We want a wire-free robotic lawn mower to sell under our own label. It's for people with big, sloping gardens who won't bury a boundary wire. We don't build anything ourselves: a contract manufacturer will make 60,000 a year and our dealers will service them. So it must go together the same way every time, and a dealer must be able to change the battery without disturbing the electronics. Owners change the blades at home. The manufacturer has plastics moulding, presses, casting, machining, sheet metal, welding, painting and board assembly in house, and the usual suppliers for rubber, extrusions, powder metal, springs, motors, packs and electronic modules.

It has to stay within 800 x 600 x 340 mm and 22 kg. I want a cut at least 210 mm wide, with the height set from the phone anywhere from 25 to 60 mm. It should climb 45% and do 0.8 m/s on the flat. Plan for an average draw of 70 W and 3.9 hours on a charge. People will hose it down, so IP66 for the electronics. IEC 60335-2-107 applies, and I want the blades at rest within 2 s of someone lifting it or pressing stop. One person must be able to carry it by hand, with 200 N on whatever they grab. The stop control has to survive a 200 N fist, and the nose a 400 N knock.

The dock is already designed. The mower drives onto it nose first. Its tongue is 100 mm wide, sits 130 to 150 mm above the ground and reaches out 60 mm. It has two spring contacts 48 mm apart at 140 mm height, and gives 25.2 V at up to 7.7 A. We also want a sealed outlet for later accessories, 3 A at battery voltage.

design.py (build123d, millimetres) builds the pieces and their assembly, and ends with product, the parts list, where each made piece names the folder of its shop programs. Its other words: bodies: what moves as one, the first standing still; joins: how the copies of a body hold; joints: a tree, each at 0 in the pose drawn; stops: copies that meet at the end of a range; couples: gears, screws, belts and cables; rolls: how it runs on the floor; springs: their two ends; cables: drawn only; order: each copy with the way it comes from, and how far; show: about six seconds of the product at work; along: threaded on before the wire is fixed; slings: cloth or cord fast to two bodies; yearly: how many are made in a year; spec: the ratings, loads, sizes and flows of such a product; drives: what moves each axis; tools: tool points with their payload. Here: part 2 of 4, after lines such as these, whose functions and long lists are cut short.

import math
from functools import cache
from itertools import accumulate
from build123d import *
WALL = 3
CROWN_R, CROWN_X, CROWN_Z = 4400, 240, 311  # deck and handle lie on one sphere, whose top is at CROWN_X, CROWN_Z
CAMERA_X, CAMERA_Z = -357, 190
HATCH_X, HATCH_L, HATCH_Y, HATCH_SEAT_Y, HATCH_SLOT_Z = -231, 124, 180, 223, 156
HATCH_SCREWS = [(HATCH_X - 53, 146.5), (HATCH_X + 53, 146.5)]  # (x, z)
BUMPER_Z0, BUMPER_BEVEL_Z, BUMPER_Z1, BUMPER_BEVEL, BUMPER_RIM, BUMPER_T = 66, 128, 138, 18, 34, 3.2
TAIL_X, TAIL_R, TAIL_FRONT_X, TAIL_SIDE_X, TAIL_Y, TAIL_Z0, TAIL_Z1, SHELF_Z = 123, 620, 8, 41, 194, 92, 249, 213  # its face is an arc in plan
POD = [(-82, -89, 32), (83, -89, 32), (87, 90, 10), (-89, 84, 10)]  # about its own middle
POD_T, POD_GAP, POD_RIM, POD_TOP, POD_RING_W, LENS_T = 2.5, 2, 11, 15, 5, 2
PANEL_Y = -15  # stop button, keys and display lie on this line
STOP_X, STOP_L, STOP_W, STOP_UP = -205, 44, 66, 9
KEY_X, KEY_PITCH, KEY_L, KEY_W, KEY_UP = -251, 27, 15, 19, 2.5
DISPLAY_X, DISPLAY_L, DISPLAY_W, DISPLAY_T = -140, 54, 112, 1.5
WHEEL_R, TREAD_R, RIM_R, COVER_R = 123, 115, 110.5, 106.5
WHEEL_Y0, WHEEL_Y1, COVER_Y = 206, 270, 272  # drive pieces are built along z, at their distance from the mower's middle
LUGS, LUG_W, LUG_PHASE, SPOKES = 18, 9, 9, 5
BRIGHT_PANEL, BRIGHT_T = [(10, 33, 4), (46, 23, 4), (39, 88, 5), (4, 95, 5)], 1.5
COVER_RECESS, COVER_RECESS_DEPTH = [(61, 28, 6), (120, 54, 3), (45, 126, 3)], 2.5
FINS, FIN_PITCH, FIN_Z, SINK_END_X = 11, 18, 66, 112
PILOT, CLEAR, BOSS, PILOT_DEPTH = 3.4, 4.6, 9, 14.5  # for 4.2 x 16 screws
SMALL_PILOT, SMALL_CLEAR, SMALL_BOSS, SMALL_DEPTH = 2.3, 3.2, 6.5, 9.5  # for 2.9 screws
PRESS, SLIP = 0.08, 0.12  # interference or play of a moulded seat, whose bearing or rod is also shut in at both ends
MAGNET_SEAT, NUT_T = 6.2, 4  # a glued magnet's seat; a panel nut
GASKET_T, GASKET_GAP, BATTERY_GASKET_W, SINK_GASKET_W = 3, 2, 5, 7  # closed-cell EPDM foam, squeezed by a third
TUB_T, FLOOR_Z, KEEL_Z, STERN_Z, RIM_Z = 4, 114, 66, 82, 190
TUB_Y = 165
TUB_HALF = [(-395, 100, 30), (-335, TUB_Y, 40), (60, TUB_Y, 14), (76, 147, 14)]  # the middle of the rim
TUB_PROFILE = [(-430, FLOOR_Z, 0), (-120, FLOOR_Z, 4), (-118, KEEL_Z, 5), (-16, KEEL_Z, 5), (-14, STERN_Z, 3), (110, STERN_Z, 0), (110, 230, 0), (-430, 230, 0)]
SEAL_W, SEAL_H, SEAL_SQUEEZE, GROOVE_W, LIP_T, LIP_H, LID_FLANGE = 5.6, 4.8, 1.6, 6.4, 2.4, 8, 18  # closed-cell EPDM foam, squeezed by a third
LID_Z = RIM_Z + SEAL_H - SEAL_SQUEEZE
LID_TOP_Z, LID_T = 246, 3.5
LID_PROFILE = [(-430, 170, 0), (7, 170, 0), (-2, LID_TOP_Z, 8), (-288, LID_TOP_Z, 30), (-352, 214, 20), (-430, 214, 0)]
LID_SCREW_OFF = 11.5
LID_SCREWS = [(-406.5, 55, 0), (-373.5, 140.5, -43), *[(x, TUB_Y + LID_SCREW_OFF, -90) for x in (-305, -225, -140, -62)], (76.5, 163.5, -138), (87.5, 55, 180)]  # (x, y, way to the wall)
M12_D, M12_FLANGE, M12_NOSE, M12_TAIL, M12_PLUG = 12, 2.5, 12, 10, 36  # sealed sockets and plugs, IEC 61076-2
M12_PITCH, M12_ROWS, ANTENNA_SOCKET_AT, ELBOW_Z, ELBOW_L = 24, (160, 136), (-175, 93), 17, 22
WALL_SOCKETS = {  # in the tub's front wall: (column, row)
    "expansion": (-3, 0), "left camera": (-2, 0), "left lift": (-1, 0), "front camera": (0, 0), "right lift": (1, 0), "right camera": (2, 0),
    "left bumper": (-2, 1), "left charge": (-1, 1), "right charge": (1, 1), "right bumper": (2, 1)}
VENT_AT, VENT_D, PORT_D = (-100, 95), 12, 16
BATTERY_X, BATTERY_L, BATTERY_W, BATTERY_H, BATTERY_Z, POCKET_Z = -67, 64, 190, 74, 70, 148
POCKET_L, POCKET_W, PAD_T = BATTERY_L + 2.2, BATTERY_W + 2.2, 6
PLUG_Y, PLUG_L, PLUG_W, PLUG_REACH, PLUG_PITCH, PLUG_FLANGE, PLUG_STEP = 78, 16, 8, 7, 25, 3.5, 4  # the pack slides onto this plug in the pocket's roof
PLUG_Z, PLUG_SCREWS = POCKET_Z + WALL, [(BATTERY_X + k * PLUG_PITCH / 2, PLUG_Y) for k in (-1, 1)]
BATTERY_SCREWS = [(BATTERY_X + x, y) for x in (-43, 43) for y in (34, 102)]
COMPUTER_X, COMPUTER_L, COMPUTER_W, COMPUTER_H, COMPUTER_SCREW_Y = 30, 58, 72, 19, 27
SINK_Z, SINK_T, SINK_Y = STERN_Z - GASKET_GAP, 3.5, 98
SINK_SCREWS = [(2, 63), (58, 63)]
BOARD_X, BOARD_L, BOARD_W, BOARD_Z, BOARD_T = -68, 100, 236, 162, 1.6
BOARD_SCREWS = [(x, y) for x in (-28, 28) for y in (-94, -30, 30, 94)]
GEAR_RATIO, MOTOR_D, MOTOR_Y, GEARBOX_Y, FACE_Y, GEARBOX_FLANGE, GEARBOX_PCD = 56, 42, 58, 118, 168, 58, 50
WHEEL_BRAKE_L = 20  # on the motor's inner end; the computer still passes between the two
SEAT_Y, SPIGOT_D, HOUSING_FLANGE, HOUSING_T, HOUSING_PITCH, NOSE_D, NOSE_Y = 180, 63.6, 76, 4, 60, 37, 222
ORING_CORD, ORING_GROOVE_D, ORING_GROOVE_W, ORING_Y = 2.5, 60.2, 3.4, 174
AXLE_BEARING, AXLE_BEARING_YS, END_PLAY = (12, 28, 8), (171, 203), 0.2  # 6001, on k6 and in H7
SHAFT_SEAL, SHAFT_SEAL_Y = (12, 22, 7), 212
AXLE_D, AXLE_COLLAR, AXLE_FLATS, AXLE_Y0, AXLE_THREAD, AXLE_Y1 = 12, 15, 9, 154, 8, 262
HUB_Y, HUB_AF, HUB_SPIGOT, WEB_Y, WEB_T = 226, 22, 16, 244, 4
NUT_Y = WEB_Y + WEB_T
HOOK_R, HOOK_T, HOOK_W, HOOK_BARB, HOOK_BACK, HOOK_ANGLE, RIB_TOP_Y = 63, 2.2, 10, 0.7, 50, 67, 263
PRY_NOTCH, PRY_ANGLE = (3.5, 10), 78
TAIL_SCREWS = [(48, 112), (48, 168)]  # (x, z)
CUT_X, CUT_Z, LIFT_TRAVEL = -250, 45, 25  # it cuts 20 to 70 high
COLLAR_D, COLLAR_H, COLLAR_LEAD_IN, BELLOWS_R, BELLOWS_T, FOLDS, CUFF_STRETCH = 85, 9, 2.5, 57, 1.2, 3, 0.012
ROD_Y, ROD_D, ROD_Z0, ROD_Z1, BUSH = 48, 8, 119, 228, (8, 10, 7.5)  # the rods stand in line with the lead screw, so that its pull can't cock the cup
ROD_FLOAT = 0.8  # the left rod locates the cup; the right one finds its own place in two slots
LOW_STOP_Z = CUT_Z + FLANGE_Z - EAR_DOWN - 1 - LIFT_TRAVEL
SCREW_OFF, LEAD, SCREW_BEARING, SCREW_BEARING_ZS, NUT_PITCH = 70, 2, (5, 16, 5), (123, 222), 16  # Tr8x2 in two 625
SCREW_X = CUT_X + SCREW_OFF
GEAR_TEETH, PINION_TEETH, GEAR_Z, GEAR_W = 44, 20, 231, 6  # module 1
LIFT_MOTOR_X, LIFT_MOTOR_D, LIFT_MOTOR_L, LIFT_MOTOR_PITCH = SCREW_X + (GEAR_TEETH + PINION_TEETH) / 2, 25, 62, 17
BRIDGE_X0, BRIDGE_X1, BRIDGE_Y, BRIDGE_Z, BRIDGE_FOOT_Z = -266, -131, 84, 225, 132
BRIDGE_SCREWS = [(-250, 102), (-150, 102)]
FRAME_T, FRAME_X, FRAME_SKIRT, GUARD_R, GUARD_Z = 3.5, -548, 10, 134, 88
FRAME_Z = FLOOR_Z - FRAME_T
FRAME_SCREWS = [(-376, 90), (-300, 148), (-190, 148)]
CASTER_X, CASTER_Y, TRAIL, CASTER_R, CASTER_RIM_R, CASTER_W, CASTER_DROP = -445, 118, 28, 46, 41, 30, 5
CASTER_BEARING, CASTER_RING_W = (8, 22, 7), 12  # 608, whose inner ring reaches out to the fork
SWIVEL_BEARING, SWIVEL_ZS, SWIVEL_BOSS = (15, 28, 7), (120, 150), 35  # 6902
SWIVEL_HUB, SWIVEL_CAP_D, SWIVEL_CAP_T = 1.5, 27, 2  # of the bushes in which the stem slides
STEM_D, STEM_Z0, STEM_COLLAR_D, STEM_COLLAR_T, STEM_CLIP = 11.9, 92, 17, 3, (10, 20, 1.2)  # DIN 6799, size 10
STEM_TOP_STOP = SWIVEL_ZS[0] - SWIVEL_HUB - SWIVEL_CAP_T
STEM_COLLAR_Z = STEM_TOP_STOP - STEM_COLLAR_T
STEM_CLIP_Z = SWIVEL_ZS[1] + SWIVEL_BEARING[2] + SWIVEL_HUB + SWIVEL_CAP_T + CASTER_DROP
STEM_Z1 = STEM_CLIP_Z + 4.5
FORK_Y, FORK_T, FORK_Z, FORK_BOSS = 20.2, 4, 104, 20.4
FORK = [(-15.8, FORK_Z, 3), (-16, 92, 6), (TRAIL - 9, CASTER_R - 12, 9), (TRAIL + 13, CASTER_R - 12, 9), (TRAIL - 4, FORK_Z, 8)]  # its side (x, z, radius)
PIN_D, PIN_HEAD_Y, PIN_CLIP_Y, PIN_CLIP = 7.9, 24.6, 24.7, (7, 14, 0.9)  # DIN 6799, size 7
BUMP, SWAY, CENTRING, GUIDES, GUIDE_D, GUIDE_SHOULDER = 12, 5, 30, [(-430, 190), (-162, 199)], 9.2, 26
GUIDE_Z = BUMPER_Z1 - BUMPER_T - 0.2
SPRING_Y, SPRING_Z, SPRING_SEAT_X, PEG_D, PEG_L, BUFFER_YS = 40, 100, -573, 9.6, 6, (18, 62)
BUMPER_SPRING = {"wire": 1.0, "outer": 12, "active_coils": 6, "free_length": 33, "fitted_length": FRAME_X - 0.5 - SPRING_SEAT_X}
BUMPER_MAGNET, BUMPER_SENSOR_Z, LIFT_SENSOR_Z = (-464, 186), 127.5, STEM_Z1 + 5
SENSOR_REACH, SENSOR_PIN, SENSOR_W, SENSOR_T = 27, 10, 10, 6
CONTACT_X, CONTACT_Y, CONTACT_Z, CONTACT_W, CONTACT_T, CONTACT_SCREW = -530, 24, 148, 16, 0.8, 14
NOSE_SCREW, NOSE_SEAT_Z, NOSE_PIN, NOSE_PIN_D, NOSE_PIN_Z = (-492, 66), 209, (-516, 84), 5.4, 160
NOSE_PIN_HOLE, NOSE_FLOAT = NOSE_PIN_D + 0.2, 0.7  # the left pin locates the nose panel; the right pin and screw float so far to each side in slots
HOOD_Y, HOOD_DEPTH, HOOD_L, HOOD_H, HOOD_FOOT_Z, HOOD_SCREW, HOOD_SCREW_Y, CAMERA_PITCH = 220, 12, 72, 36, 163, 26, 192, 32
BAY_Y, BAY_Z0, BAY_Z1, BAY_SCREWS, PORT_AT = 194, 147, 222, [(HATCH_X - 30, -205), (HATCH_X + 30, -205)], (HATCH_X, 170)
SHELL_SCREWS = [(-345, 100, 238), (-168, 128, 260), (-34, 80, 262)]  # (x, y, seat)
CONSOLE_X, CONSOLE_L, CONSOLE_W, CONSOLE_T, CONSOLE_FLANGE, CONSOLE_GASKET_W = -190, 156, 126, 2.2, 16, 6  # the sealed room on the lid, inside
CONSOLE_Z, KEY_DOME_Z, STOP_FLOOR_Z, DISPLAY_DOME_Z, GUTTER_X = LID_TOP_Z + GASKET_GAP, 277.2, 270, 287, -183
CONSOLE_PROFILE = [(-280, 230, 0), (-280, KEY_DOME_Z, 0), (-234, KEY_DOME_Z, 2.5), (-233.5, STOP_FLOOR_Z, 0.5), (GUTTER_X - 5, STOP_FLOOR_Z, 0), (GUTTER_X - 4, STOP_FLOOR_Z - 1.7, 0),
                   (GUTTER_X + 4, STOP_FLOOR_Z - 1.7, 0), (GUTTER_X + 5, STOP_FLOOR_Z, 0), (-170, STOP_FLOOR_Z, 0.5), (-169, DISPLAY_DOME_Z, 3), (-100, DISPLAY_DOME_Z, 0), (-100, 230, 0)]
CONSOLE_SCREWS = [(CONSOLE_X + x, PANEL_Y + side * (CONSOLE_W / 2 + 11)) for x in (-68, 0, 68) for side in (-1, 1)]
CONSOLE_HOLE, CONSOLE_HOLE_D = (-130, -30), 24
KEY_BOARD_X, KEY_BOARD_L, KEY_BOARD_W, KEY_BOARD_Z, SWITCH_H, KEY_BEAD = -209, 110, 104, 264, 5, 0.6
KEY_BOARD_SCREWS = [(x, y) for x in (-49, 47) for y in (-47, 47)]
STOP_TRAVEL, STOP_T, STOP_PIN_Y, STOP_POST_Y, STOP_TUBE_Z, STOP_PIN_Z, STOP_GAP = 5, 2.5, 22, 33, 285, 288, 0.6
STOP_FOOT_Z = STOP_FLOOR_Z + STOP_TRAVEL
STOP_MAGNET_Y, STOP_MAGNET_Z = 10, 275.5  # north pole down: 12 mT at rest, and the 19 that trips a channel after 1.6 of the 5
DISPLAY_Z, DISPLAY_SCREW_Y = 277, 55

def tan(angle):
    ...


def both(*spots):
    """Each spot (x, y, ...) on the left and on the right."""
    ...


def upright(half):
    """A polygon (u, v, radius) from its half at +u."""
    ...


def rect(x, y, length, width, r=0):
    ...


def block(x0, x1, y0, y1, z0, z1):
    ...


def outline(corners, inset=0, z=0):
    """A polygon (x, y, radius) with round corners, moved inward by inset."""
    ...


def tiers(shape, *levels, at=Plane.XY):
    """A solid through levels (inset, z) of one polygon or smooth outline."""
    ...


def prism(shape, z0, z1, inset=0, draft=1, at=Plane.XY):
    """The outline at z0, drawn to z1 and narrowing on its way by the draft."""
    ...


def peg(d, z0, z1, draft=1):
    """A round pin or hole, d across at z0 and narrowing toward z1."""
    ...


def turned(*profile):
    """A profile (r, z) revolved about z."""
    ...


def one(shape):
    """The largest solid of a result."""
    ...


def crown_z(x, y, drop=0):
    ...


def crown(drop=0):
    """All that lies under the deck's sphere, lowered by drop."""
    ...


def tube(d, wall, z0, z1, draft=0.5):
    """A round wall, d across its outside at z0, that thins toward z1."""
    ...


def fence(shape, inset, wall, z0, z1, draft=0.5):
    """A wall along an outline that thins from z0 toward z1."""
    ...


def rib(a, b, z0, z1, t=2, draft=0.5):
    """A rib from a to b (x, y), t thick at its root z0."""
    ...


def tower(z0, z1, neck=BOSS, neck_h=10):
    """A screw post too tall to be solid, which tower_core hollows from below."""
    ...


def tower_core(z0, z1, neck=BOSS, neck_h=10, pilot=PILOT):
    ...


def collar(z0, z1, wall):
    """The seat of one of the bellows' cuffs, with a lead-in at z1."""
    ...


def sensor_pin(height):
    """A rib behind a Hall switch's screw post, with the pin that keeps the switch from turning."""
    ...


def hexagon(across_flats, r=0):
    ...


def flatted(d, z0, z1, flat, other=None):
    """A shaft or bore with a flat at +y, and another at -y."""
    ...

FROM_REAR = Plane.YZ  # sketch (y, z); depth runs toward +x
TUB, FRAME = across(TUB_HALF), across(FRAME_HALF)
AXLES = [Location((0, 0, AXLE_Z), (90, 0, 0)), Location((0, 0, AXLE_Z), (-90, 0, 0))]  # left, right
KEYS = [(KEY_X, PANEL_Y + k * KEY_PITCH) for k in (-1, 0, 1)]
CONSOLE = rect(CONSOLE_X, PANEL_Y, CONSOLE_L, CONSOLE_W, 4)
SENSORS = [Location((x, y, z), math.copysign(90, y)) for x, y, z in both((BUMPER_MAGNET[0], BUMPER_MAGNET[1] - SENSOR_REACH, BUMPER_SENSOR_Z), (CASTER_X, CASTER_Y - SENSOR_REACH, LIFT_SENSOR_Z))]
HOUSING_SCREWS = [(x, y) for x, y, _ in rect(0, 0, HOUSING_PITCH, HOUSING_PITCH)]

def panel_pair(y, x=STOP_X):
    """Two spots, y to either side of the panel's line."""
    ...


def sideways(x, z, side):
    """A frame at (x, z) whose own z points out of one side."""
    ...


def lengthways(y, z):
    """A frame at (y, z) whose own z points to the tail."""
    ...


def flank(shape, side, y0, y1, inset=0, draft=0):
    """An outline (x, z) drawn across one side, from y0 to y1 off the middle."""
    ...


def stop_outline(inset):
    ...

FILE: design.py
def make_pod_lens():
    with BuildPart() as lens:
        add(prism(POD, POD_TOP - LENS_T, POD_TOP, POD_RING_W, 5))
    return lens.part


def stop_cap(wall):
    """The button's outside, whose top follows the deck and is bevelled all round."""
    top = Location((STOP_X, PANEL_Y, crown_z(STOP_X, PANEL_Y) + STOP_UP), (0, -math.degrees((CROWN_X - STOP_X) / CROWN_R), 0))
    bevel = top * tiers(rect(0, 0, STOP_L, STOP_W, 9), (wall - 8, -40), (wall - 8, -10.5 - wall * 0.4), (2.5 + wall * 0.4, -wall))
    return stop_outline(wall) & bevel


def make_stop_button():
    """Floats on two springs in the deck's collar. Pressed at an edge it rocks on the flange opposite, and still moves its magnets by 2.5."""
    with BuildPart() as button:
        add(stop_cap(0) - block(-300, -100, -100, 100, 200, STOP_FOOT_Z))
        add(prism(rect(STOP_X, PANEL_Y, STOP_L, STOP_W, 9), STOP_FOOT_Z, STOP_FOOT_Z + STOP_T, -WALL))  # flange
        add(stop_cap(STOP_T), mode=Mode.SUBTRACT)
        roof = crown_z(STOP_X, PANEL_Y) + STOP_UP - STOP_T / 2
        with Locations(*panel_pair(STOP_PIN_Y)):  # seats for the springs
            add(tube(7.8, 1.75, roof, STOP_TUBE_Z, 0.55))
        with Locations(*panel_pair(STOP_MAGNET_Y)):  # a stem for each channel's magnet
            add(tube(9.4, 2.3, roof, STOP_MAGNET_Z))
            add(peg(MAGNET_SEAT, STOP_MAGNET_Z, STOP_MAGNET_Z + 3, 0), mode=Mode.SUBTRACT)
    return button.part


def make_key_mat():
    """Three silicone keys on thin webs, in a frame that stands on the key board; its bead seals against the console's cover."""
    board, roof = KEY_BOARD_Z + BOARD_T, KEY_DOME_Z - CONSOLE_T
    web, frame = board + SWITCH_H + 1.5, rect(KEY_X, PANEL_Y, KEY_L + 12, 2 * KEY_PITCH + KEY_W + 12, 4)
    with BuildPart() as mat:
        add([prism(frame, board, roof - 1.4), fence(frame, 0.6, 2.2, roof - 1.4, roof + KEY_BEAD, 12)])
        with Locations(*KEYS):
            add([prism(rect(0, 0, KEY_L + 6, KEY_W + 5, 4), board, web), prism(rect(0, 0, KEY_L + 5, KEY_W + 4, 4), roof, web + 0.8)], mode=Mode.SUBTRACT)
            add(peg(6, web, board + SWITCH_H + 0.4))
        add([prism(rect(x, y, KEY_L, KEY_W, 3.5), web + 0.5, 295) & crown(-KEY_UP) for x, y in KEYS])
    return mat.part


@cache
def console_body(wall=0):
    return one(prism(CONSOLE, CONSOLE_Z - wall, 295, wall - CONSOLE_T - wall * tan(1), 1) & flank(CONSOLE_PROFILE, 1, -100, 100, wall))


def make_console_cover():
    """Shuts key board and display in with the sealed room. The stop button works through its floor, and what rain runs in round the button
    leaves by the gutter, under which it is sensed."""
    with BuildPart() as cover:
        add([console_body(), prism(rect(CONSOLE_X, PANEL_Y, CONSOLE_L + 2 * CONSOLE_GASKET_W, CONSOLE_W + 2 * CONSOLE_FLANGE, 6), CONSOLE_Z, CONSOLE_Z + WALL)])
        add(console_body(CONSOLE_T), mode=Mode.SUBTRACT)
        with Locations(*panel_pair(STOP_PIN_Y)):  # pins for the springs
            add(peg(4.4, STOP_FLOOR_Z, STOP_PIN_Z, 1.5))
        with Locations(*KEYS):
            add(prism(rect(0, 0, KEY_L + 1, KEY_W + 1, 4), KEY_DOME_Z - CONSOLE_T, KEY_DOME_Z, 0, -1), mode=Mode.SUBTRACT)
        with Locations(*CONSOLE_SCREWS):  # lands that set the gasket's squeeze
            add(peg(SMALL_BOSS + 0.5, CONSOLE_Z, LID_TOP_Z))
            add(peg(SMALL_CLEAR, LID_TOP_Z, CONSOLE_Z + WALL, 0), mode=Mode.SUBTRACT)
    return cover.part


def make_camera_hood():
    """The dark recess behind the opening in each flank. It is built along z, which points outward; y is up."""
    foot = HOOD_FOOT_Z - CAMERA_Z
    with BuildPart() as hood:
        add(prism(rect(0, 0, HOOD_L, HOOD_H, 5), 0, -HOOD_DEPTH - WALL, 0, 12))
        add(prism(rect(0, foot / 2 - 5, HOOD_L - 8, -foot - 10, 1), -HOOD_DEPTH, -HOOD_DEPTH - WALL, 0, 0))  # leg
        add(prism(rect(0, foot + WALL / 2, HOOD_L - 8, WALL, 1), -HOOD_DEPTH - WALL, HOOD_SCREW_Y - HOOD_Y - 7, 0, 0.6))  # foot
        add([prism(rect(0, 0, HOOD_L, HOOD_H, 5), 0, -HOOD_DEPTH, 2.5, 12), peg(14.4, 0, -20, 0)], mode=Mode.SUBTRACT)
        with Locations((-CAMERA_PITCH / 2, 0), (CAMERA_PITCH / 2, 0)):
            add(peg(SMALL_BOSS, -HOOD_DEPTH - WALL, -HOOD_DEPTH - 10))
            add(peg(SMALL_PILOT, -HOOD_DEPTH - 10, -HOOD_DEPTH - 1.8, 0), mode=Mode.SUBTRACT)
        with Locations(*[Location((x, foot, HOOD_SCREW_Y - HOOD_Y), (90, 0, 0)) for x in (-HOOD_SCREW, HOOD_SCREW)]):
            Cylinder(CLEAR / 2, 8, mode=Mode.SUBTRACT)
    return hood.part


def make_expansion_bay():
    """The wall behind the hatch, with the accessory socket."""
    side = [(HATCH_X - 57, BAY_Z0, 4), (HATCH_X + 57, BAY_Z0, 4), (HATCH_X + 57, BAY_Z1, 6), (HATCH_X - 57, BAY_Z1, 6)]
    mouth = HATCH_SEAT_Y - WALL
    with BuildPart() as bay:
        add(flank(side, -1, BAY_Y - WALL, mouth - 4, 0, 0.6))
        add(flank(side, -1, BAY_Y, mouth, WALL, -0.6), mode=Mode.SUBTRACT)
        add(flank(rect(HATCH_X, BAY_Z1, 84, 20), -1, BAY_Y, mouth, 0, -1), mode=Mode.SUBTRACT)
        for x, z in HATCH_SCREWS:
            add(sideways(x, z, -1) * peg(BOSS + 0.6, BAY_Y - WALL, mouth, 0.6))
            add([sideways(x, z, -1) * peg(PILOT + 0.1, mouth, mouth - PILOT_DEPTH, 0.5), sideways(x, z, -1) * peg(4.2, BAY_Y - WALL, mouth - PILOT_DEPTH - 2.5)], mode=Mode.SUBTRACT)
        add(sideways(*PORT_AT, -1) * peg(PORT_D + 0.3, BAY_Y - 5, BAY_Y + 1, 0), mode=Mode.SUBTRACT)
        with Locations(*BAY_SCREWS):
            add(peg(CLEAR, BAY_Z0 - 2, BAY_Z0 + 5, 0), mode=Mode.SUBTRACT)
    return bay.part


# ---------------------------------------------------------------- drive wheels
WHEEL_MIDDLE = (WHEEL_Y0 + WHEEL_Y1) / 2
RIM_Y0, RIM_Y1 = WHEEL_Y0, WHEEL_Y1 - WALL


def rim_outside():
    lean = lambda y: abs(y - WEB_Y) * tan(0.6)
    return [(RIM_R - lean(RIM_Y0), RIM_Y0), (RIM_R, WEB_Y), (RIM_R - lean(RIM_Y1), RIM_Y1)]


def make_wheel_body():
    """Rim, web and ribs, with a hexagon for the hub and a ring that keeps grass off the axle."""
    with BuildPart() as wheel:
        with BuildSketch(Plane.XZ):
            Polygon(*rim_outside(), (RIM_R - 3.2, RIM_Y1), (RIM_R - 3.5, NUT_Y), (HUB_SPIGOT / 2 + 0.1, NUT_Y), (HUB_SPIGOT / 2 + 0.1, WEB_Y),
                    (RIM_R - 3.5, WEB_Y), (RIM_R - 3.05, RIM_Y0), align=None)
        revolve(axis=Axis.Z)
        add([prism(hexagon(HUB_AF + 7, 4), WEB_Y, HUB_Y, 0, 0.6), tube(54, 3, WEB_Y, WHEEL_Y0 + 2, 0.6), tube(44, 2.5, NUT_Y, RIB_TOP_Y, 0.6)])
        with PolarLocations(0, 2 * SPOKES, HOOK_ANGLE + 90 / SPOKES):
            add([rib((25.5, 0), (RIM_R - 2, 0), WEB_Y, WHEEL_Y0 + 14, 2.4, 0.6), rib((20.8, 0), (RIM_R - 2, 0), NUT_Y, RIB_TOP_Y, 2.2, 0.6)])
        with PolarLocations(0, 6):
            add(rib((13, 0), (25.5, 0), WEB_Y, HUB_Y + 1, 2.2, 0.6))
        add(prism(hexagon(HUB_AF + 0.1), WEB_Y, HUB_Y, 0, -0.6), mode=Mode.SUBTRACT)
        with BuildSketch(Plane.XY.offset(WEB_Y)):  # windows for the cover's hooks
            with PolarLocations(HOOK_R + HOOK_T + 0.1 - 3, SPOKES, HOOK_ANGLE):
                RectangleRounded(6, HOOK_W + 0.6, 0.3)
        extrude(amount=WEB_T, mode=Mode.SUBTRACT)
    return wheel.part


def lug(y0, y1, top):
    """A lug from the middle of the tread, y0, to its edge, y1."""
    def section(y, r, width):
        return outline([(TREAD_R - 2, -width / 2 - 1, 0), (r, -width / 2 + 1.5, 1.5), (r, width / 2 - 1.5, 1.5), (TREAD_R - 2, width / 2 + 1, 0)], 0, y)
    return Solid.make_loft([section(y0, top, LUG_W), section(y1, top - 0.6, LUG_W - 1)], ruled=True)


def make_tread():
    """Moulded over the rim, with two staggered rows of lugs."""
    with BuildPart() as tread:
        with BuildSketch(Plane.XZ):
            Polygon(*rim_outside(), (COVER_R + 0.8, RIM_Y1), (COVER_R + 0.9, WHEEL_Y1), (TREAD_R - 2, WHEEL_Y1), (TREAD_R - 0.5, WHEEL_Y1 - 2),
                    (TREAD_R, WHEEL_MIDDLE), (TREAD_R - 0.6, WHEEL_Y0), align=None)
        revolve(axis=Axis.Z)
        with PolarLocations(0, LUGS, LUG_PHASE):
            add(lug(WHEEL_MIDDLE, WHEEL_Y1 - 2.5, WHEEL_R - 0.03))
        with PolarLocations(0, LUGS, LUG_PHASE + 180 / LUGS):
            add(lug(WHEEL_MIDDLE, WHEEL_Y0 + 0.5, WHEEL_R - 0.03))
    return tread.part


def cover_body(wall):
    body = turned((0, RIB_TOP_Y - wall), (COVER_R - wall, RIB_TOP_Y - wall), (COVER_R - 0.2 - wall, COVER_Y - 1.5 - wall * 0.5), (COVER_R - 1.7 - wall * 0.5, COVER_Y - wall), (0, COVER_Y - wall))
    recess = prism(COVER_RECESS, COVER_Y + 1, COVER_Y - COVER_RECESS_DEPTH - wall, -1 - 2.2 * wall, 40)
    seat = prism(BRIGHT_PANEL, COVER_Y + 1, COVER_Y - BRIGHT_T - 0.2 - wall, -0.25 - wall, 1)
    return one(body.cut(*[Rot(0, 0, 360 * k / SPOKES) * sunk for k in range(SPOKES) for sunk in (recess, seat)]))


def hook_window():
    """Its floor is the back of a barb, which slopes so that the cover can be prised off."""
    face, drop = HOOK_R + HOOK_T, 2 / tan(HOOK_BACK)
    over = flank([(face - 2, WEB_Y + drop, 0), (face + 2, WEB_Y - drop, 0), (face + 8, WEB_Y - drop, 0), (face + 8, COVER_Y + 1, 0), (face - 2, COVER_Y + 1, 0)], 1, -HOOK_W, HOOK_W)
    return prism(rect(face + 2.2, 0, 4.4, HOOK_W + 1.6), WEB_Y - drop, COVER_Y + 1, 0, -0.6) & over


def pry_notch():
    """For a screwdriver."""
    depth, width = PRY_NOTCH
    return Rot(0, 0, PRY_ANGLE) * prism(rect(COVER_R, 0, 2 * depth, width, 1), RIB_TOP_Y, COVER_Y + 1, 0, -1)


def make_wheel_cover():
    tip, catch, root = WEB_Y - 5.5, WEB_Y - HOOK_BARB / tan(HOOK_BACK), COVER_Y - BRIGHT_T - 1.5
    hook = [(HOOK_R - 0.4, root, 0), (HOOK_R + 0.3, tip, 0), (HOOK_R + HOOK_T - 0.7, tip, 0), (HOOK_R + HOOK_T + HOOK_BARB, catch - 0.8, 0),
            (HOOK_R + HOOK_T + HOOK_BARB, root, 0)]
    with BuildPart() as cover:
        add(cover_body(0))
        add(cover_body(2.5), mode=Mode.SUBTRACT)
        with PolarLocations(0, SPOKES, HOOK_ANGLE):  # snap hooks, whose windows lie under the bright panels
            add(flank(hook, 1, -HOOK_W, HOOK_W) & prism(rect(HOOK_R, 0, 20, HOOK_W + 0.5), root, tip, 0, 0.6))
            add(hook_window(), mode=Mode.SUBTRACT)
        add(pry_notch(), mode=Mode.SUBTRACT)
    return cover.part


def make_bright_panel():
    with BuildPart() as panel:
        add(prism(BRIGHT_PANEL, COVER_Y - BRIGHT_T - 0.2, COVER_Y - 0.2, 0, 8))
    return panel.part


# ---------------------------------------------------------------- wheel drives
def make_wheel_hub():
    """Sintered; takes the torque from the axle's flats into the wheel's hexagon."""
    with BuildPart() as hub:
        with BuildSketch(Plane.XY.offset(HUB_Y)):
            add(Face(outline(hexagon(HUB_AF, 1))))
        extrude(amount=WEB_Y - HUB_Y)
        add(peg(HUB_SPIGOT, WEB_Y, NUT_Y, 0))
        add(flatted(AXLE_D + 0.1, HUB_Y, NUT_Y, AXLE_FLATS / 2 + 0.05, AXLE_FLATS / 2 + 0.05), mode=Mode.SUBTRACT)
    return hub.part


AXLE_PROFILE = [  # (r, z)
    (AXLE_D / 2 - 0.5, AXLE_Y0), (AXLE_D / 2, AXLE_Y0 + 0.5), (AXLE_D / 2, AXLE_BEARING_YS[0] + AXLE_BEARING[2]), (AXLE_COLLAR / 2, AXLE_BEARING_YS[0] + AXLE_BEARING[2]),
    (AXLE_COLLAR / 2, AXLE_BEARING_YS[1]), (AXLE_D / 2, AXLE_BEARING_YS[1]), (AXLE_D / 2, NUT_Y - 2), (AXLE_D / 2 - 0.6, NUT_Y - 1), (AXLE_THREAD / 2, NUT_Y - 1),
    (AXLE_THREAD / 2, AXLE_Y1 - 0.8), (AXLE_THREAD / 2 - 0.8, AXLE_Y1)]
AXLE_FLAT_SPANS = [(AXLE_Y0, FACE_Y + 1), (HUB_Y, NUT_Y - 1)]


def make_axle():
    with BuildPart() as axle:
        with BuildSketch(Plane.XZ):
            Polygon((0, AXLE_Y0), *AXLE_PROFILE, (0, AXLE_Y1), align=None)
        revolve(axis=Axis.Z)
        add([block(-8, 8, side * AXLE_FLATS / 2, side * 8, *span) for span in AXLE_FLAT_SPANS for side in (-1, 1)], mode=Mode.SUBTRACT)
    return axle.part


HOUSING_BORE = [  # (r, z): both bearings and the seal go in from the gearbox's side
    (AXLE_BEARING[1] / 2 + 0.5, FACE_Y), (AXLE_BEARING[1] / 2, FACE_Y + 0.8), (AXLE_BEARING[1] / 2, AXLE_BEARING_YS[1] + AXLE_BEARING[2]),
    (SHAFT_SEAL[1] / 2 + 0.4, AXLE_BEARING_YS[1] + AXLE_BEARING[2]), (SHAFT_SEAL[1] / 2, SHAFT_SEAL_Y), (SHAFT_SEAL[1] / 2, SHAFT_SEAL_Y + SHAFT_SEAL[2]),
    (8, SHAFT_SEAL_Y + SHAFT_SEAL[2]), (8, NOSE_Y)]


def housing_casting(stock):
    """The die casting round its bore, with stock on the spigot and the gearbox's face."""
    face, back = FACE_Y - stock, SEAT_Y + HOUSING_T
    spigot = turned((SPIGOT_D / 2 + stock * 1.6, SEAT_Y), (SPIGOT_D / 2 + stock, face), (SPIGOT_D / 2 - 5, face), (SPIGOT_D / 2 - 5.6, SEAT_Y))
    fin = [(NOSE_D / 2 - 3, back, 0), (HOUSING_FLANGE / 2 - 2, back, 0), (HOUSING_FLANGE / 2 - 3, back + 2, 0), (NOSE_D / 2 - 3, back + 22, 0)]
    ribs = [Rot(0, 0, 90 * k) * piece for k in range(4) for piece in (
        Rot(0, 0, 45) * (flank(fin, 1, -3, 3) & rib((0, 0), (50, 0), back, back + 24, 3.6, 1.5)), Pos(GEARBOX_PCD / 2, 0) * peg(9.6, SEAT_Y, face, 2),
        rib((NOSE_D / 2 - 2, 0), (GEARBOX_PCD / 2, 0), SEAT_Y, FACE_Y + 1.5, 4, 2))]
    flange = prism(rect(0, 0, HOUSING_FLANGE, HOUSING_FLANGE, 8), SEAT_Y, back, 0, 3)
    return flange.fuse(spigot, peg(NOSE_D, SEAT_Y, face, 2), peg(NOSE_D, back, NOSE_Y, 1.5), *ribs).cut(*[Pos(x, y) * peg(CLEAR + 0.4, back, SEAT_Y, 3) for x, y in HOUSING_SCREWS])


def make_drive_housing():
    """Carries the axle in two 6001 bearings, and the gear motor on its inner face."""
    groove = (ORING_Y - ORING_GROOVE_W / 2, ORING_Y + ORING_GROOVE_W / 2)
    with BuildPart() as housing:
        add(housing_casting(0))
        with BuildSketch(Plane.XZ):
            Polygon((0, FACE_Y), *HOUSING_BORE, (0, NOSE_Y), align=None)
            Polygon((ORING_GROOVE_D / 2, groove[0]), (SPIGOT_D / 2 + 1, groove[0]), (SPIGOT_D / 2 + 1, groove[1]), (ORING_GROOVE_D / 2, groove[1]), align=None)
            Polygon((SPIGOT_D / 2 - 0.8, FACE_Y), (SPIGOT_D / 2, FACE_Y), (SPIGOT_D / 2, FACE_Y + 1.5), align=None)
        revolve(axis=Axis.Z, mode=Mode.SUBTRACT)
        with PolarLocations(GEARBOX_PCD / 2, 4):  # M4
            add([peg(4, FACE_Y, FACE_Y + 9.5, 0), peg(3.3, FACE_Y, FACE_Y + 11.5, 0)], mode=Mode.SUBTRACT)
    return housing.part


def make_gearbox_case():
    with BuildPart() as case:
        with BuildSketch(Plane.XZ):
            Polygon((3, GEARBOX_Y), (MOTOR_D / 2, GEARBOX_Y), (MOTOR_D / 2, FACE_Y - 4), (GEARBOX_FLANGE / 2, FACE_Y - 4), (GEARBOX_FLANGE / 2, FACE_Y),
                    (AXLE_BEARING[1] / 2 - 0.02, FACE_Y), (AXLE_BEARING[1] / 2 - 0.02, AXLE_BEARING_YS[0] - END_PLAY), (11, AXLE_BEARING_YS[0] - END_PLAY), (11, FACE_Y - 3),
                    (17, FACE_Y - 3), (17, GEARBOX_Y + 3), (3, GEARBOX_Y + 3), align=None)
        revolve(axis=Axis.Z)
        with PolarLocations(GEARBOX_PCD / 2, 4):
            add(peg(4.5, FACE_Y - 4, FACE_Y, 0), mode=Mode.SUBTRACT)
    return case.part


def make_gearbox_carrier():
    with BuildPart() as carrier:
        add([peg(33.8, GEARBOX_Y + 3.1, FACE_Y - 3.1, 0), peg(21.8, FACE_Y - 4, FACE_Y, 0)])
        add([flatted(AXLE_D + 0.06, AXLE_Y0 - 1, FACE_Y, AXLE_FLATS / 2 + 0.03, AXLE_FLATS / 2 + 0.03), peg(8.4, GEARBOX_Y, GEARBOX_Y + 13, 0)], mode=Mode.SUBTRACT)
    return carrier.part


def make_wheel_stator():
    with BuildPart() as stator:
        add(peg(MOTOR_D, MOTOR_Y - WHEEL_BRAKE_L, GEARBOX_Y, 0))
        add([peg(24, MOTOR_Y + 10, GEARBOX_Y - 6, 0), peg(5.06, MOTOR_Y - WHEEL_BRAKE_L + 3, GEARBOX_Y, 0)], mode=Mode.SUBTRACT)
    return stator.part


def make_wheel_rotor():
    with BuildPart() as rotor:
        add([peg(23.4, MOTOR_Y + 10.1, GEARBOX_Y - 6.1, 0), peg(5, MOTOR_Y - WHEEL_BRAKE_L + 4, GEARBOX_Y + 5, 0), peg(8, GEARBOX_Y + 4, GEARBOX_Y + 12, 0)])
    return rotor.part


# ---------------------------------------------------------------- casters; built about the swivel axis, from the lawn
def fork_body(wall):
    """The fork seen from the front, FORK_Y inside at the axle."""
    half = FORK_Y + FORK_T - wall
    low, high = half + 26 * tan(0.6), half - (FORK_Z - wall - CASTER_R) * tan(0.6)
    return prism(upright([(low, CASTER_R - 26, 0), (high, FORK_Z - wall, 7 - wall)]), -30, 60, 0, 0, FROM_REAR)


def make_caster_fork():
    with BuildPart() as fork:
        add(fork_body(0) & flank(FORK, 1, -30, 30))
        add(fork_body(FORK_T), mode=Mode.SUBTRACT)
        add([peg(FORK_BOSS, FORK_Z - 1, STEM_COLLAR_Z), peg(FORK_BOSS, FORK_Z - 1, STEM_Z0 - 1), rib((0, -FORK_Y - 1), (0, FORK_Y + 1), FORK_Z - 2, STEM_Z0, 2.6, 1)])
        add([peg(STEM_D, STEM_Z0 - 2, STEM_COLLAR_Z, 0), sideways(TRAIL, CASTER_R, 1) * peg(8.2, -30, 30, 0)], mode=Mode.SUBTRACT)
    return fork.part


STEM_PROFILE = [(STEM_D / 2 - 0.6, STEM_Z0), ((STEM_D + PRESS) / 2, STEM_Z0 + 1), ((STEM_D + PRESS) / 2, STEM_COLLAR_Z), (STEM_COLLAR_D / 2, STEM_COLLAR_Z), (STEM_COLLAR_D / 2, STEM_TOP_STOP),
                (STEM_D / 2, STEM_TOP_STOP), (STEM_D / 2, STEM_Z1 - 1), (STEM_D / 2 - 1, STEM_Z1)]
PIN_PROFILE = [(3.5, -PIN_CLIP_Y - 3), (PIN_D / 2, -PIN_CLIP_Y - 2.5), (PIN_D / 2, PIN_HEAD_Y), (6.5, PIN_HEAD_Y), (6.5, PIN_HEAD_Y + 2), (6, PIN_HEAD_Y + 2.5)]
CLIP_PLAY = 0.05
STEM_GROOVE = STEM_CLIP[0], STEM_CLIP_Z, STEM_CLIP_Z + STEM_CLIP[2] + CLIP_PLAY  # (diameter, from, to)
PIN_GROOVE = PIN_CLIP[0], -PIN_CLIP_Y - PIN_CLIP[2] - CLIP_PLAY, -PIN_CLIP_Y


def grooved_pin(profile, groove):
    """A headed pin with a groove for a DIN 6799 clip."""
    d, z0, z1 = groove
    with BuildPart() as pin:
        with BuildSketch(Plane.XZ):
            Polygon((0, profile[0][1]), *profile, (0, profile[-1][1]), align=None)
            with Locations((d / 2, z0)):
                Rectangle(2, z1 - z0, align=Align.MIN, mode=Mode.SUBTRACT)
        revolve(axis=Axis.Z)
    return pin.part


def make_caster_stem():
    """Knurled into the fork; a spring pushes it down in its bushes when the nose is lifted."""
    return grooved_pin(STEM_PROFILE, STEM_GROOVE)


def make_caster_pin():
    return grooved_pin(PIN_PROFILE, PIN_GROOVE)


def make_swivel_bush():
    """Pressed into a swivel bearing from outside. The stem slides in it, and its cap shields the bearing and seats the spring or the clip."""
    bore, _, width = SWIVEL_BEARING
    r, seat, face = STEM_D / 2 + 0.1, (bore + PRESS) / 2, -SWIVEL_HUB - SWIVEL_CAP_T
    with BuildPart() as bush:
        with BuildSketch(Plane.XZ):
            Polygon((r + 0.5, face), (SWIVEL_CAP_D / 2, face), (SWIVEL_CAP_D / 2, -SWIVEL_HUB), (bore / 2 + 1.5, -SWIVEL_HUB), (bore / 2 + 1.5, 0), (seat, 0), (seat, width - 0.6),
                    (seat - 0.4, width), (r + 0.4, width), (r, width - 0.6), (r, face + 0.5), align=None)
        revolve(axis=Axis.Z)
    return bush.part


def make_caster_wheel():
    half, seat = CASTER_W / 2, CASTER_W / 2 - CASTER_BEARING[2]
    with BuildPart() as wheel:
        with BuildSketch(Plane.XZ):
            Polygon((9.6, 0), (CASTER_RIM_R, 0), (CASTER_RIM_R - 0.2, half), (CASTER_RIM_R - 2.8, half), (CASTER_RIM_R - 3, 1.5), (14, 1.5), (13.8, half),
                    (11.4, half), (11.3, seat), (9.8, seat), align=None)
            mirror(about=Plane.XZ)
        revolve(axis=Axis.Z)
        with PolarLocations(0, 12, 15):  # crush ribs that grip the two 608 bearings
            add([flank([(10.92, side * seat, 0), (12, side * seat, 0), (12, side * half, 0), (11.4, side * half, 0), (10.92, side * (half - 1), 0)], 1, -0.6, 0.6) for side in (-1, 1)])
        with PolarLocations(0, 6):
            add([rib((12.6, 0), (CASTER_RIM_R - 1.5, 0), side, side * (half - 3), 2, 0.6) for side in (-1, 1)])
    return wheel.part


def make_caster_tyre():
    half = CASTER_W / 2
    with BuildPart() as tyre:
        with BuildSketch(Plane.XZ):
            with BuildLine():
                Polyline((CASTER_RIM_R + 2, half), (CASTER_RIM_R - 0.2, half), (CASTER_RIM_R, 0), (CASTER_RIM_R - 0.2, -half), (CASTER_RIM_R + 2, -half))
                ThreePointArc((CASTER_RIM_R + 2, -half), (CASTER_R, 0), (CASTER_RIM_R + 2, half))
            make_face()
        revolve(axis=Axis.Z)
    return tyre.part

# ---------------------------------------------------------------- chassis
@cache
def tub_body(wall=0):
    return one(prism(TUB, RIM_Z + wall, 50, wall - TUB_T / 2 - wall * tan(2), 2) & flank(TUB_PROFILE, 1, -200, 200, wall))


def battery_pocket(wall):
    foot = KEEL_Z + (wall - WALL) / 3 + 1 if wall else KEEL_Z - 1
    return prism(rect(BATTERY_X, 0, POCKET_L, POCKET_W, 4), foot, POCKET_Z + wall, -wall, 0.6)


def computer_opening():
    return rect(COMPUTER_X, 0, COMPUTER_L + 4, COMPUTER_W + 4, 4)


def lid_bosses():
    """(x, y, way to the wall) of each screw round the rim."""
    return [(x, side * y, side * way) for x, y, way in LID_SCREWS for side in (-1, 1)]


def wall_socket(name):
    """The frame of a socket on the outside of the tub's front wall, whose own z points out."""
    column, row = WALL_SOCKETS[name]
    return Location((TUB_HALF[0][0] - TUB_T / 2 + (RIM_Z - M12_ROWS[row]) * tan(2), column * M12_PITCH, M12_ROWS[row]), (0, -92, 0))


def wall_holes():
    return [Pos(wall_socket(name).position) * lengthways(0, 0) * peg(M12_D + 0.7, -4, TUB_T + 2, 1) for name in WALL_SOCKETS]


def make_tub():
    """The sealed room that carries drives, cutting unit, battery and boards."""
    floor, seat, r = FLOOR_Z + TUB_T, SCREW_BEARING_ZS[0], (SCREW_BEARING[1] + SLIP) / 2
    blind = [(x, y, z) for spots, z in ((FRAME_SCREWS, FLOOR_Z), (BATTERY_SCREWS, KEEL_Z), (SINK_SCREWS, STERN_Z)) for x, y in both(*spots)]
    with BuildPart() as tub:
        add(tub_body())
        for axle in AXLES:  # seats for the drive housings
            add(axle * peg(SPIGOT_D + 8.8, TUB_Y - 6, SEAT_Y))
            add([axle * Pos(x, y) * peg(BOSS + 0.6, TUB_Y - 6, SEAT_Y) for x, y in HOUSING_SCREWS])
            add([axle * rib((0.8 * x, 0.8 * y), (x, y), TUB_Y - 6, SEAT_Y - 1, 2.6, 0.6) for x, y in HOUSING_SCREWS])
        tail_seat = lambda x: TAIL_Y - WALL - (x - TAIL_SIDE_X + 4) * tan(0.6)
        add([sideways(x, z, side) * peg(BOSS + 0.6, TUB_Y - 6, tail_seat(x), 0.6) for x, z in TAIL_SCREWS for side in (-1, 1)])
        with Locations(*[Location((x, y, 0), way) for x, y, way in lid_bosses()]):  # lid screws stand outside the seal
            add([peg(BOSS, LID_Z, LID_Z - 19, 0.6), rib((0, 0), (LID_SCREW_OFF + 1, 0), LID_Z - LIP_H - 1, LID_Z - 19, 2.6, 0.6)])
            add(peg(PILOT, LID_Z, LID_Z - 20, 0), mode=Mode.SUBTRACT)
        add(tub_body(TUB_T), mode=Mode.SUBTRACT)
        inside = [battery_pocket(WALL), Pos(CUT_X, 0) * collar(floor - 1, floor + COLLAR_H, 4.2), Pos(SCREW_X, 0) * peg(23, floor - 1, seat + 5)]
        inside += [Pos(x, y) * peg(BOSS + 0.4, z + 2, z + PILOT_DEPTH + WALL) for x, y, z in blind]
        inside += [Pos(x, y) * peg(BOSS + 0.4, floor - 1, BRIDGE_FOOT_Z) for x, y in both(*BRIDGE_SCREWS)]
        inside += [Pos(x, y) * peg(ROD_D + 7, floor - 1, LOW_STOP_Z) for x, y in both((SCREW_X, ROD_Y))]
        inside += [Pos(BOARD_X + x, y) * peg(SMALL_BOSS + 0.4, POCKET_Z + 1, BOARD_Z) for x, y in BOARD_SCREWS]
        ribs = [rib((x, -TUB_Y - 5), (x, TUB_Y + 5), floor - 1, floor + 10, 2.6, 0.6) for x in (-350, -320, -135)]
        ribs += [rib((-400, y), (-126, y), floor - 1, floor + 10, 2.6, 0.6) for y in (-128, 128)]
        ribs += [rib((BATTERY_X, side * (POCKET_W / 2 + 1)), (BATTERY_X, side * TUB_Y), KEEL_Z + 2, KEEL_Z + 34, 2.6, 0.6) for side in (-1, 1)]
        add(inside + [solid for one_rib in ribs for solid in (one_rib & tub_body(TUB_T / 2)).solids()])
        holes = [battery_pocket(0), Pos(CUT_X, 0) * peg(COLLAR_D - 7, FLOOR_Z, floor + COLLAR_H, -0.6), prism(computer_opening(), STERN_Z + 5, STERN_Z - 1)]
        holes += [prism(rect(BATTERY_X, PLUG_Y, PLUG_L, PLUG_W, 1.5), POCKET_Z - 1, POCKET_Z + 5, -0.3, 0)]
        holes += [Pos(SCREW_X, 0) * turned((0, floor), (6.4, floor), (6.5, seat), (r, seat), (r, seat + 4.5), (r + 0.5, seat + 5), (0, seat + 5))]
        holes += [Pos(x, y) * peg(PILOT, z, z + PILOT_DEPTH, 0) for x, y, z in blind]
        holes += [Pos(x, y) * peg(PILOT, BRIDGE_FOOT_Z, floor, 0) for x, y in both(*BRIDGE_SCREWS)]
        holes += [rod_seat(side, LOW_STOP_Z, ROD_Z0, -PRESS) for side in (-1, 1)] + wall_holes()
        holes += [Pos(BOARD_X + x, y) * peg(SMALL_PILOT, BOARD_Z, POCKET_Z + WALL, 0) for x, y in BOARD_SCREWS]
        holes += [axle * drive_bore() for axle in AXLES] + [axle * Pos(x, y) * peg(PILOT, SEAT_Y, SEAT_Y - 14, 0) for axle in AXLES for x, y in HOUSING_SCREWS]
        holes += [sideways(x, z, side) * peg(PILOT, TAIL_Y, TUB_Y + 1, 0) for x, z in TAIL_SCREWS for side in (-1, 1)]
        add(holes, mode=Mode.SUBTRACT)
        with Locations(*PLUG_SCREWS):  # blind, so that no screw faces the pack
            add(peg(SMALL_BOSS, POCKET_Z, PLUG_Z - SMALL_DEPTH + 1))
            add(peg(SMALL_PILOT, PLUG_Z, PLUG_Z - SMALL_DEPTH + 2.7, 0), mode=Mode.SUBTRACT)
    return tub.part


def rod_seat(side, mouth, floor, play):
    """A guide rod's blind seat, with a lead-in: round on the left, a slot on the right."""
    d, lead_in = ROD_D + (play if side < 0 else 0.15), mouth + math.copysign(0.6, floor - mouth)
    if side < 0:
        return Pos(SCREW_X, -ROD_Y) * turned((0, mouth), (d / 2 + 0.5, mouth), (d / 2, lead_in), (d / 2, floor), (0, floor))
    return tiers(rect(SCREW_X, ROD_Y, d + 0.02, d + ROD_FLOAT, d / 2), (-0.5, mouth), (0, lead_in), (0, floor))


def drive_bore():
    r = SPIGOT_D / 2 + 0.25
    return turned((0, TUB_Y - 8), (r - 0.1, TUB_Y - 8), (r, FACE_Y), (r + 0.11, SEAT_Y - 1.2), (r + 0.7, SEAT_Y), (0, SEAT_Y))


@cache
def lid_dome(wall=0):
    return one(prism(TUB, LID_Z + 1 - wall, LID_TOP_Z + 5, 5 + wall * 0.85, 10) & flank(LID_PROFILE, 1, -200, 200, wall))


LID_HOLES = [(VENT_AT, VENT_D + 0.3), (ANTENNA_SOCKET_AT, M12_D + 0.3), (CONSOLE_HOLE, CONSOLE_HOLE_D)]


def make_lid():
    """Its groove holds the main seal; it carries the console, and the shell is screwed to its six bosses."""
    with BuildPart() as lid:
        add([prism(TUB, LID_Z, LID_Z + LID_T, -LID_FLANGE), lid_dome()])
        add([fence(TUB, -GROOVE_W / 2 - LIP_T, LIP_T, LID_Z, LID_Z - LIP_H, 0.6), fence(TUB, GROOVE_W / 2, LIP_T, LID_Z, LID_Z - LIP_H, 0.6)])
        add([Pos(x, y) * peg(BOSS + 0.2, seat, LID_Z + 10, -0.6) for x, y, seat in both(*SHELL_SCREWS)])
        add(lid_dome(LID_T), mode=Mode.SUBTRACT)
        add(fence(CONSOLE, 0.4, 2, LID_TOP_Z, LID_TOP_Z + 6, 1))  # upstand, which locates the console's cover and gasket
        for x, y in KEY_BOARD_SCREWS:
            add(Pos(KEY_BOARD_X + x, PANEL_Y + y) * peg(SMALL_BOSS + 0.4, LID_TOP_Z, KEY_BOARD_Z))
            add(Pos(KEY_BOARD_X + x, PANEL_Y + y) * peg(SMALL_PILOT, KEY_BOARD_Z, KEY_BOARD_Z - SMALL_DEPTH, 0), mode=Mode.SUBTRACT)
        with Locations(*panel_pair(KEY_PITCH / 2, KEY_X)):  # props under the keys
            add(peg(4.6, LID_TOP_Z, KEY_BOARD_Z))
        with Locations(*panel_pair(STOP_POST_Y)):  # props that take a blow on the stop button
            add(peg(5.6, LID_TOP_Z, STOP_FLOOR_Z - CONSOLE_T))
        with Locations(*panel_pair(DISPLAY_SCREW_Y, DISPLAY_X)):
            add(tower(LID_TOP_Z, DISPLAY_Z, SMALL_BOSS, 8))
            add(tower_core(LID_TOP_Z - LID_T, DISPLAY_Z, SMALL_BOSS, 8, SMALL_PILOT), mode=Mode.SUBTRACT)
        with Locations(*CONSOLE_SCREWS):  # blind, and outside the gasket
            add(peg(SMALL_BOSS + 0.3, LID_TOP_Z - 2, LID_TOP_Z - SMALL_DEPTH - 2))
            add(peg(SMALL_PILOT, LID_TOP_Z, LID_TOP_Z - SMALL_DEPTH, 0), mode=Mode.SUBTRACT)
        add([Pos(x, y) * peg(PILOT + 0.1, seat, seat - (PILOT_DEPTH + 1.5 if seat > LID_TOP_Z else 21), 0.5) for x, y, seat in both(*SHELL_SCREWS)], mode=Mode.SUBTRACT)
        with Locations(*[(x, y, LID_Z + LID_T) for x, y, _ in lid_bosses()]):
            Hole(CLEAR / 2, LID_T)
        for spot, d in LID_HOLES:
            add(Pos(*spot) * peg(d, LID_TOP_Z - LID_T, LID_TOP_Z, -1), mode=Mode.SUBTRACT)
        add([rib((x, -110), (x, 110), LID_TOP_Z - 2, LID_TOP_Z - 12, 2, 0.6) for x in (-280, STOP_X - 5, -84, -18)])
        add(Pos(LIFT_MOTOR_X, 0) * tube(10, 2.4, LID_TOP_Z - 2, GEAR_Z + GEAR_W + 1, 1))  # keeps the lift's pinion on its shaft
    return lid.part


def make_main_seal():
    with BuildPart() as seal:
        add(fence(TUB, -SEAL_W / 2, SEAL_W, LID_Z, LID_Z - SEAL_H, 2))
    return seal.part


def gasket_frame(inner, width):
    with BuildPart() as gasket:
        with BuildSketch():
            add(Face(outline(inner, -width)))
            add(Face(outline(inner)), mode=Mode.SUBTRACT)
        extrude(amount=GASKET_T)
    return gasket.part


BATTERY_GASKET = rect(BATTERY_X, 0, POCKET_L - 0.6, POCKET_W - 0.6, 3.7)


def make_battery_gasket():
    return gasket_frame(BATTERY_GASKET, BATTERY_GASKET_W)


def make_sink_gasket():
    return gasket_frame(computer_opening(), SINK_GASKET_W)


def make_console_gasket():
    return gasket_frame(CONSOLE, CONSOLE_GASKET_W)


BATTERY_PAD = rect(BATTERY_X, -10, BATTERY_L - 10, BATTERY_W - 50, 5)


def make_battery_pad():
    with BuildPart() as pad:
        with BuildSketch():
            add(Face(outline(BATTERY_PAD)))
        extrude(amount=PAD_T)
    return pad.part


def make_battery_hatch():
    top = KEEL_Z - GASKET_GAP
    with BuildPart() as hatch:
        add(prism(rect(BATTERY_X, 0, POCKET_L + 32, POCKET_W + 26, 6), top, top - WALL, 0, 3))
        add(fence(rect(BATTERY_X, 0, POCKET_L, POCKET_W, 4), 0.5, 2.2, top, BATTERY_Z, 1))
        add([rib((BATTERY_X + x, 1.5 - POCKET_W / 2), (BATTERY_X + x, POCKET_W / 2 - 1.5), top, BATTERY_Z, 2, 1) for x in (-18, 0, 18)])
        with Locations(*both(*BATTERY_SCREWS)):
            add(peg(BOSS, top, KEEL_Z))
            add(peg(CLEAR, top - WALL, KEEL_Z, 0), mode=Mode.SUBTRACT)
    return hatch.part


def under_sink(drop):
    """All that lies under the heat sink's upper face, which rises to the tail."""
    return flank([(-30, SINK_Z, 0), (80, SINK_Z, 12), (SINK_END_X + 16, TAIL_Z0 + 3, 0), (SINK_END_X + 16, 30, 0), (-30, 30, 0)], 1, -130, 130, drop)


def make_heat_sink():
    """Cools the vision computer; its fins show under the tail."""
    plan = rect((SINK_END_X - 9) / 2, 0, SINK_END_X + 9, 2 * SINK_Y, 8)
    fin = flank([(-7, 100, 0), (-5, FIN_Z, 3), (SINK_END_X - 18, FIN_Z, 6), (SINK_END_X - 2, TAIL_Z0 - 8, 0), (SINK_END_X - 1.5, 100, 0)], 1, -130, 130) & under_sink(SINK_T / 2)
    with BuildPart() as sink:
        add(prism(plan, 100, 60, -0.5, 2) & under_sink(0) - under_sink(SINK_T))
        add([fin & rib((-20, y), (130, y), 95, FIN_Z - 1, 4.6, 2) for y in [(k - FINS // 2) * FIN_PITCH for k in range(FINS)]])
        with Locations(*both(*SINK_SCREWS)):
            add(peg(BOSS, SINK_Z, STERN_Z, 3))
            add(peg(CLEAR + 0.4, SINK_Z - SINK_T, STERN_Z, 3), mode=Mode.SUBTRACT)
        with Locations(*both((COMPUTER_X, COMPUTER_SCREW_Y))):
            add(peg(7.5, SINK_Z - 2, SINK_Z - 11, 2))
            add(peg(2.6, SINK_Z, SINK_Z - 8, 1.5), mode=Mode.SUBTRACT)
    return sink.part


def frame_posts():
    """(x, y, top, neck, height of the neck, pilot) of each hollow post on the front frame."""
    large = both((*NOSE_SCREW, NOSE_SEAT_Z), *[(CAMERA_X + k * HOOD_SCREW, HOOD_SCREW_Y, HOOD_FOOT_Z) for k in (-1, 1)]) + [(x, y, BAY_Z0 + 0.1) for x, y in BAY_SCREWS]
    return ([(x, y, z, BOSS, 10, PILOT) for x, y, z in large] + [(x, y, NOSE_PIN_Z, BOSS + 1, 2, NOSE_PIN_HOLE) for x, y in both(NOSE_PIN)]
            + [(x, y, LIFT_SENSOR_Z, SMALL_BOSS, 5, SMALL_PILOT) for x, y in both((CASTER_X, CASTER_Y - SENSOR_REACH))])


def guide_post(wall):
    """The shoulder on which the bumper slides, wide enough for every place of its opening."""
    return peg(GUIDE_SHOULDER - 2 * wall, GUIDE_Z - wall, FRAME_Z + 1 - wall, -1)


def contact_block(wall):
    return prism(rect(CONTACT_X + 15, 0, 30, 90, 3), CONTACT_Z - wall, FRAME_Z - wall + 1, wall, -1)


def frame_opening():
    return [Pos(CUT_X, 0) * peg(2 * GUARD_R, FLOOR_Z, 40, -0.6), prism(rect(CUT_X + 135, 0, 200, 2 * GUARD_R - 12), FLOOR_Z, 40, 0, -0.6)]


def make_front_frame():
    """Carries casters, bumper, nose, side cameras and contacts outside the sealed room, and guards the blades."""
    (low, high), width, r = SWIVEL_ZS, SWIVEL_BEARING[2], (SWIVEL_BEARING[1] - PRESS) / 2
    top, neck_top = high + width, BUMPER_Z1 + 0.3
    with BuildPart() as frame:
        add([prism(FRAME, FLOOR_Z, FRAME_Z, 0, 0.6), fence(FRAME, FRAME_T * tan(0.6), WALL, FRAME_Z, FRAME_Z - FRAME_SKIRT, 0.6)])
        add(Pos(CUT_X, 0) * peg(2 * GUARD_R + 8, FRAME_Z, GUARD_Z, 0.6) & block(-500, CUT_X + 60, -200, 200, 0, 200))
        add([rib((FRAME_X + 2, y), (CUT_X - GUARD_R + 14, y), FRAME_Z, FRAME_Z - 3, 2.6, 1) for y in (-54, 54)])
        add([rib((CASTER_X, side * CASTER_Y), (x, side * y), FLOOR_Z, FLOOR_Z + 12, 2.6, 0.6) for side in (-1, 1) for x, y in ((-402, 108), (-400, 165), (-500, 128))])
        add([rib((CASTER_X, side * CASTER_Y), (CASTER_X, side * (CASTER_Y - SENSOR_REACH)), FLOOR_Z, top - 2, 2.4, 0.6) for side in (-1, 1)])
        add([rib((NOSE_SCREW[0], side * NOSE_SCREW[1]), (x, side * y), FLOOR_Z, CONTACT_Z - 2, 2.8, 0.6) for side in (-1, 1) for x, y in (NOSE_PIN, (CONTACT_X + 26, 43))])  # brace the nose's posts
        for side in (-1, 1):  # seats and pegs for the bumper's springs
            add(rib((FRAME_X + 1.7, side * SPRING_Y - 9), (FRAME_X + 1.7, side * SPRING_Y + 9), FRAME_Z, SPRING_Z - 9, 3.2, 0.6))
            add(lengthways(side * SPRING_Y, SPRING_Z) * (peg(BUMPER_SPRING["outer"] + 3, FRAME_X + 1.5, FRAME_X - 0.5) + peg(PEG_D, FRAME_X, FRAME_X - PEG_L, 3)))
            add(lengthways(side * SPRING_Y, SPRING_Z) * peg(PEG_D - 4, FRAME_X - PEG_L, FRAME_X), mode=Mode.SUBTRACT)
        add([place * sensor_pin(place.position.Z - FLOOR_Z) for place in SENSORS] + [Pos(x, y) * peg(SWIVEL_BOSS, FRAME_Z, top, 0.6) for x, y in both((CASTER_X, CASTER_Y))])
        add([Pos(x, y) * tower(FLOOR_Z - 1, z, neck, high_) for x, y, z, neck, high_, _ in frame_posts()] + [contact_block(0)])
        add([Pos(x, y) * tower_core(FRAME_Z, z, neck, high_, pilot) for x, y, z, neck, high_, pilot in frame_posts()] + [contact_block(WALL)], mode=Mode.SUBTRACT)
        with BuildSketch(Plane.XY.offset(NOSE_PIN_Z)), Locations(NOSE_PIN):  # the slot for the nose panel's right pin
            SlotCenterToCenter(2 * NOSE_FLOAT, NOSE_PIN_HOLE, rotation=90)
        extrude(amount=FRAME_Z - NOSE_PIN_Z, mode=Mode.SUBTRACT)
        with Locations(*both(*GUIDES)):
            add(guide_post(0))
            add(guide_post(WALL), mode=Mode.SUBTRACT)
            add([peg(GUIDE_D - 0.2, GUIDE_Z - 1, neck_top, 0.5), peg(GUIDE_D - 0.2, GUIDE_Z - 1, neck_top - PILOT_DEPTH + 2)])
            add(peg(PILOT, neck_top, neck_top - PILOT_DEPTH, 0), mode=Mode.SUBTRACT)
        with Locations(*both((CASTER_X, CASTER_Y))):  # seats for two 6902 bearings, and under them room for the spring
            add(turned((0, FRAME_Z), (r + 0.9, FRAME_Z), (r + 0.7, low - 0.7), (r, low), (r, low + width), (r - 1.2, low + width), (r - 0.95, high), (r, high), (r, top - 0.5),
                       (r + 0.4, top), (0, top)), mode=Mode.SUBTRACT)
        with Locations(*both((BUMPER_MAGNET[0], BUMPER_MAGNET[1] - SENSOR_REACH))):
            add(peg(SMALL_BOSS + 0.3, FLOOR_Z, BUMPER_SENSOR_Z))
            add(peg(SMALL_PILOT, BUMPER_SENSOR_Z, BUMPER_SENSOR_Z - SMALL_DEPTH, 0), mode=Mode.SUBTRACT)
        with Locations(*both((CONTACT_X + CONTACT_SCREW, CONTACT_Y))):
            add(peg(SMALL_BOSS, CONTACT_Z - 1, CONTACT_Z - 10))
            add(peg(SMALL_PILOT, CONTACT_Z, CONTACT_Z - 10, 0), mode=Mode.SUBTRACT)
        with Locations(*[(x, y, FLOOR_Z) for x, y in both(*FRAME_SCREWS)]):
            Hole(CLEAR / 2, FRAME_T)
        add(frame_opening(), mode=Mode.SUBTRACT)
    return frame.part


CONTACT_FACE, CONTACT_TOP, CONTACT_TAB, CONTACT_BEND = 16, 30, 9, 0.8
DETENT_D, DETENT_BACK = 1.7, 4.5


def make_charging_contact():
    """A plated strip over the edge of its block, with a tab 6.3 x 0.8 to IEC 61210 for the lead, which stands clear behind the block."""
    outer = CONTACT_BEND + CONTACT_T
    with BuildPart() as contact:
        with BuildSketch(Plane.XZ):
            add(Face(outline([(-outer, -CONTACT_FACE, 0), (-CONTACT_BEND, -CONTACT_FACE, 0), (-CONTACT_BEND, 0, CONTACT_BEND), (CONTACT_TOP + CONTACT_TAB, 0, 0),
                              (CONTACT_TOP + CONTACT_TAB, CONTACT_T, 0), (-outer, CONTACT_T, outer)])))
        extrude(amount=CONTACT_W / 2, both=True)
        add([block(CONTACT_TOP, CONTACT_TOP + CONTACT_TAB, side * 3.15, side * CONTACT_W, -1, 2) for side in (-1, 1)], mode=Mode.SUBTRACT)
        with Locations((CONTACT_SCREW, 0, CONTACT_T)):
            Hole(SMALL_CLEAR / 2)
        with Locations((CONTACT_TOP + CONTACT_TAB - DETENT_BACK, 0, CONTACT_T)):  # the receptacle latches here
            Hole(DETENT_D / 2)
    return contact.part


def circuit_board(length, width, holes):
    with BuildPart() as board:
        with BuildSketch():
            RectangleRounded(length, width, 3)
            for x, y, d in holes:
                with Locations((x, y)):
                    Circle(d / 2, mode=Mode.SUBTRACT)
        extrude(amount=BOARD_T)
    return board.part
